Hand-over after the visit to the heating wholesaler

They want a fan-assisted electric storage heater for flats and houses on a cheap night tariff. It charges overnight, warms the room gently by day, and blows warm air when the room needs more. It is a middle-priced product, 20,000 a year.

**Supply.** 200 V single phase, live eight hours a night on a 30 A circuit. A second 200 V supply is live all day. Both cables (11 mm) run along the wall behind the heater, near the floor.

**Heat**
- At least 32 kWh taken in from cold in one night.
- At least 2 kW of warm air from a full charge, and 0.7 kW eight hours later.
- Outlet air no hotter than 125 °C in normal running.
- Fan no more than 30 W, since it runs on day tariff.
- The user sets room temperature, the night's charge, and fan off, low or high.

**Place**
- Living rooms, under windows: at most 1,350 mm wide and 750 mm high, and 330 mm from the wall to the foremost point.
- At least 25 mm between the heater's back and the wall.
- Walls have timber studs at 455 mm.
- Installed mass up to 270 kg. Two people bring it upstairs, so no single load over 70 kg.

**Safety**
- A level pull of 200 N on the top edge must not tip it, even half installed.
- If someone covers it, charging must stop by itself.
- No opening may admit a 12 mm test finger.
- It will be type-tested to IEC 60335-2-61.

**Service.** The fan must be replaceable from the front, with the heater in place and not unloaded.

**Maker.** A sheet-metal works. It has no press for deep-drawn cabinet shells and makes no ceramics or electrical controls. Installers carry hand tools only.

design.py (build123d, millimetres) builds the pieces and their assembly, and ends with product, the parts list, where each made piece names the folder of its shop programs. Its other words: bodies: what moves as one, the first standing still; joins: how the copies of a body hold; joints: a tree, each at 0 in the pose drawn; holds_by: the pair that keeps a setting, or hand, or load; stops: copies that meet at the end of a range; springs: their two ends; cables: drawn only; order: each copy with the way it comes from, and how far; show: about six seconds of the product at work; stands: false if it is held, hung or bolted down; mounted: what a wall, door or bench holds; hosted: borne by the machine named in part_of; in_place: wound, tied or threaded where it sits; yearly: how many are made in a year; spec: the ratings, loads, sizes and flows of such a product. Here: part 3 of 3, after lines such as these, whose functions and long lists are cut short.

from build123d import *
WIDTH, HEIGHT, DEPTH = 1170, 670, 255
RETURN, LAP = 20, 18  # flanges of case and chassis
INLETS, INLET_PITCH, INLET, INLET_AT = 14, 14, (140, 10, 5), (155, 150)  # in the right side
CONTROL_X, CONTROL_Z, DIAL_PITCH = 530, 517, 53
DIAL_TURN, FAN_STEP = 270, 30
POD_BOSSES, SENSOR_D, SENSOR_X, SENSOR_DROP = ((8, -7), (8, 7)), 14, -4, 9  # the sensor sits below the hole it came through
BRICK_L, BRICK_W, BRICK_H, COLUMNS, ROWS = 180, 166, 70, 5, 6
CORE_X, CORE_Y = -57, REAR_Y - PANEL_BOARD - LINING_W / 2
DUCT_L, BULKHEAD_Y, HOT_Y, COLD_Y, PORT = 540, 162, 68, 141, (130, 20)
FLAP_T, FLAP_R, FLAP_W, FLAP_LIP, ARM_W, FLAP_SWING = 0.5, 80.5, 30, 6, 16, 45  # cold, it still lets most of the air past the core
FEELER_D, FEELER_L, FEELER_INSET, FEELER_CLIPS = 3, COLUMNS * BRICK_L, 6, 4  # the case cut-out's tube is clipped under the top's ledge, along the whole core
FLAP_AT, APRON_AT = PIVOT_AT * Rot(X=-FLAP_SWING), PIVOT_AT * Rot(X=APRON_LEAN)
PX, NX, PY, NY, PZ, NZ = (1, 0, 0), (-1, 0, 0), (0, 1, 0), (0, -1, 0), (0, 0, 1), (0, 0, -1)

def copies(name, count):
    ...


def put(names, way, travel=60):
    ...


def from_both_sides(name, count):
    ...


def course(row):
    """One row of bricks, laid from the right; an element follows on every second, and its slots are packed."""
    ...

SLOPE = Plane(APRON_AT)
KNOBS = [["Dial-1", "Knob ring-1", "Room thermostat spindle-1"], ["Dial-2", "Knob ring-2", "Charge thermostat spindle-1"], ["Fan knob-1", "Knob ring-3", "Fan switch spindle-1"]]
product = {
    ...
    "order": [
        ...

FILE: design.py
        *[put(f"{name} insulation-1", NY, 260) for name in ("Duct", "Base", "Face", "Left", "Right", "Top")], put("Top seal-1", NY),
        # each bulb is led to its place on its capillary, which stays joined to the switch
        put("Charge thermostat bulb-1, Cut-out bulb-1", PX, 120), put(copies("Pocket seal", 2), PX, 30),
        {"group": "controls", "steps": [
            put("Control bracket-1", NY),
            *[put([f"{name} plate-1", f"{name} body-1", f"{name} {handle}-1"], PY)
              for name, handle in (("Room thermostat", "spindle"), ("Charge thermostat", "spindle"), ("Cut-out", "button"), ("Case cut-out", "button"))],
            put(copies("Thermostat screw", 8), NY), put("Fan switch body-1, Fan switch spindle-1", PY), put("Fan switch nut-1", NY), put("Fan fuse-1", NY), put("Fuse nut-1", PY)]},
        put("Terminal shield-1", NY), *[put([f"Terminal strip housing-{k + 1}", *copies("Terminal strip clamp", 6)[3 * k:3 * k + 3]], NY) for k in (0, 1)],
        put(copies("Strip screw", 4), PY), put(copies("Strip nut", 4), NY), {"put": copies("Cable gland", 2), "path": [[0, 0, -12], [0, 60, 0]]}, put(copies("Gland locknut", 2), PZ, 20),
        put("Earth ring terminal-1", PX), put("Earth lock washer-1", PX), put("Earth nut-1", PX),
        put("Trim strip-1", NY), put("Left side-1", NX), put("Right side-1", PX),
        *from_both_sides("Base screw", 2), *from_both_sides("Side screw", 4), *from_both_sides("Trim screw", 2),
        {"put": ["Room thermostat bulb-1"], "path": [[0, 0, SENSOR_DROP], [-30, 0, 0]]},
        put("Sensor cover-1", PX), put(copies("Sensor screw", 2), NX, 30),
        put("Top panel-1", PZ), *from_both_sides("Top screw", 4), put(copies("Skirt screw", 2), PY),
        put(copies("Edge clip", FEELER_CLIPS), NY, 30), {"put": ["Case cut-out tube-1"], "path": [[0, 8, 0], [0, 0, -6], [0, -60, 0]]},
        {"group": "drawer", "steps": [
            put("Fan drawer-1", PZ), put("Stop stud-1", NX), put("Stop stud-2", PX), put("Baffle-1", PZ, 120), put("Apron-1", list(SLOPE.z_dir)),
            {"put": ["Bimetal spiral-1", "Spiral hub-1"], "path": [[0, 10, 0], [0, 0, 120]]}, put("Spiral screw-1", list(SLOPE.y_dir)),
            put("Flap spindle-1", NX, DUCT_L), {"put": ["Flap-1"], "path": [[0, 5, 5], [0, 0, 120]]},
            put(copies("Flap screw", 2), list(Plane(FLAP_AT).z_dir), 120), put("Hub screw-1", NY, 20),
            put("Outlet limiter-1", PX), put(copies("Limiter screw", 2), PX), put("Limiter gasket-1", PX),
            put("Blower housing-1, Blower motor-1, Blower impeller-1", PY, 120), put(copies("Blower screw", 3), PY, 120)]},
        put("@drawer", NY, 260), put(copies("Drawer screw", 2), NY), put("Grille-1", NY), put(copies("Grille screw", 2), NY),
        *[{"group": f"knob {k + 1}", "steps": [put(knob_copy, NY), put(ring, PY)]} for k, (knob_copy, ring, _) in enumerate(KNOBS)],
        {"group": "cover", "steps": [put("Inner cover-1", NY), put("Front insulation-1", PY)]},
        {"group": "front", "steps": [put("Front panel-1", NY), put("Warning label-1", NY)]},
        # on site: the empty case is fixed to the wall and loaded from the front; the controls hang aside on their leads until the elements are wired
        put(copies("Wall spacer", 2), PY), put(copies("Spacer screw", 4), PY),
        {"group": "wall bracket", "steps": [put("Wall bracket-1", NY), put(copies("Wall screw", 3), NY)]},
        put("@wall bracket", PY), put(copies("Bracket screw", 2), PZ, 80),
        *[step for row in range(ROWS) for step in course(row)],
        *[{"put": copies(f"Element {name}", count), "path": [[30, 0, 0], [0, -260, 0]]} for name, count in (("gasket", 3), ("plate", 3), ("lock washer", 6), ("nut", 6))],

        {"put": ["@controls"], "path": [[RETURN - 3, 0, 0], [0, -120, 0]]}, put(copies("Control screw", 2), NY),
        {"put": [f"{name} capillary-1" for name in ("Room thermostat", "Charge thermostat", "Cut-out", "Case cut-out")], "in_place": "threaded"},
        put("@cover", NY, 120), put(copies("Cover screw", 4), NY),
        {"put": ["@front"], "path": [[0, 0, 10], [0, -60, 0]]}, *from_both_sides("Front screw", 2),
        put("Surround-1", NY), put(copies("Surround screw", 2), NY), *[put(f"@knob {k + 1}", NY) for k in range(3)],
    ],
    "show": [
        {"move": {"charge dial": 240}, "seconds": 1.2},
        {"move": {"flap": FLAP_SWING}, "seconds": 1},
        {"move": {"room dial": 180}, "seconds": 1.2},
        {"move": {"fan knob": 2 * FAN_STEP}, "seconds": 0.6},
        {"move": {"impeller": 1800, "flap": 20}, "seconds": 2, "steady": True},
    ],
    "stands": False,
    "mounted": ["Wall bracket-1", *copies("Wall screw", 3)],

    "spec": {
        "size": [None, None, HEIGHT], "grams": 235000, "volts": 200, "watts": 5100,
        "hot": {**dict.fromkeys(copies("Heating element", 3), 800), **dict.fromkeys(copies("Element insulator", 3), 140)},
        "flows": [{"of": "air", "in": [CONTROL_X, *INLET_AT], "out": [CORE_X + 90, HOT_Y, 90], "bore": 8}],
        "loads": [{"on": "Top panel-1", "newtons": 200, "way": NY, "at": [0, DEPTH, HEIGHT]}],
    },
}
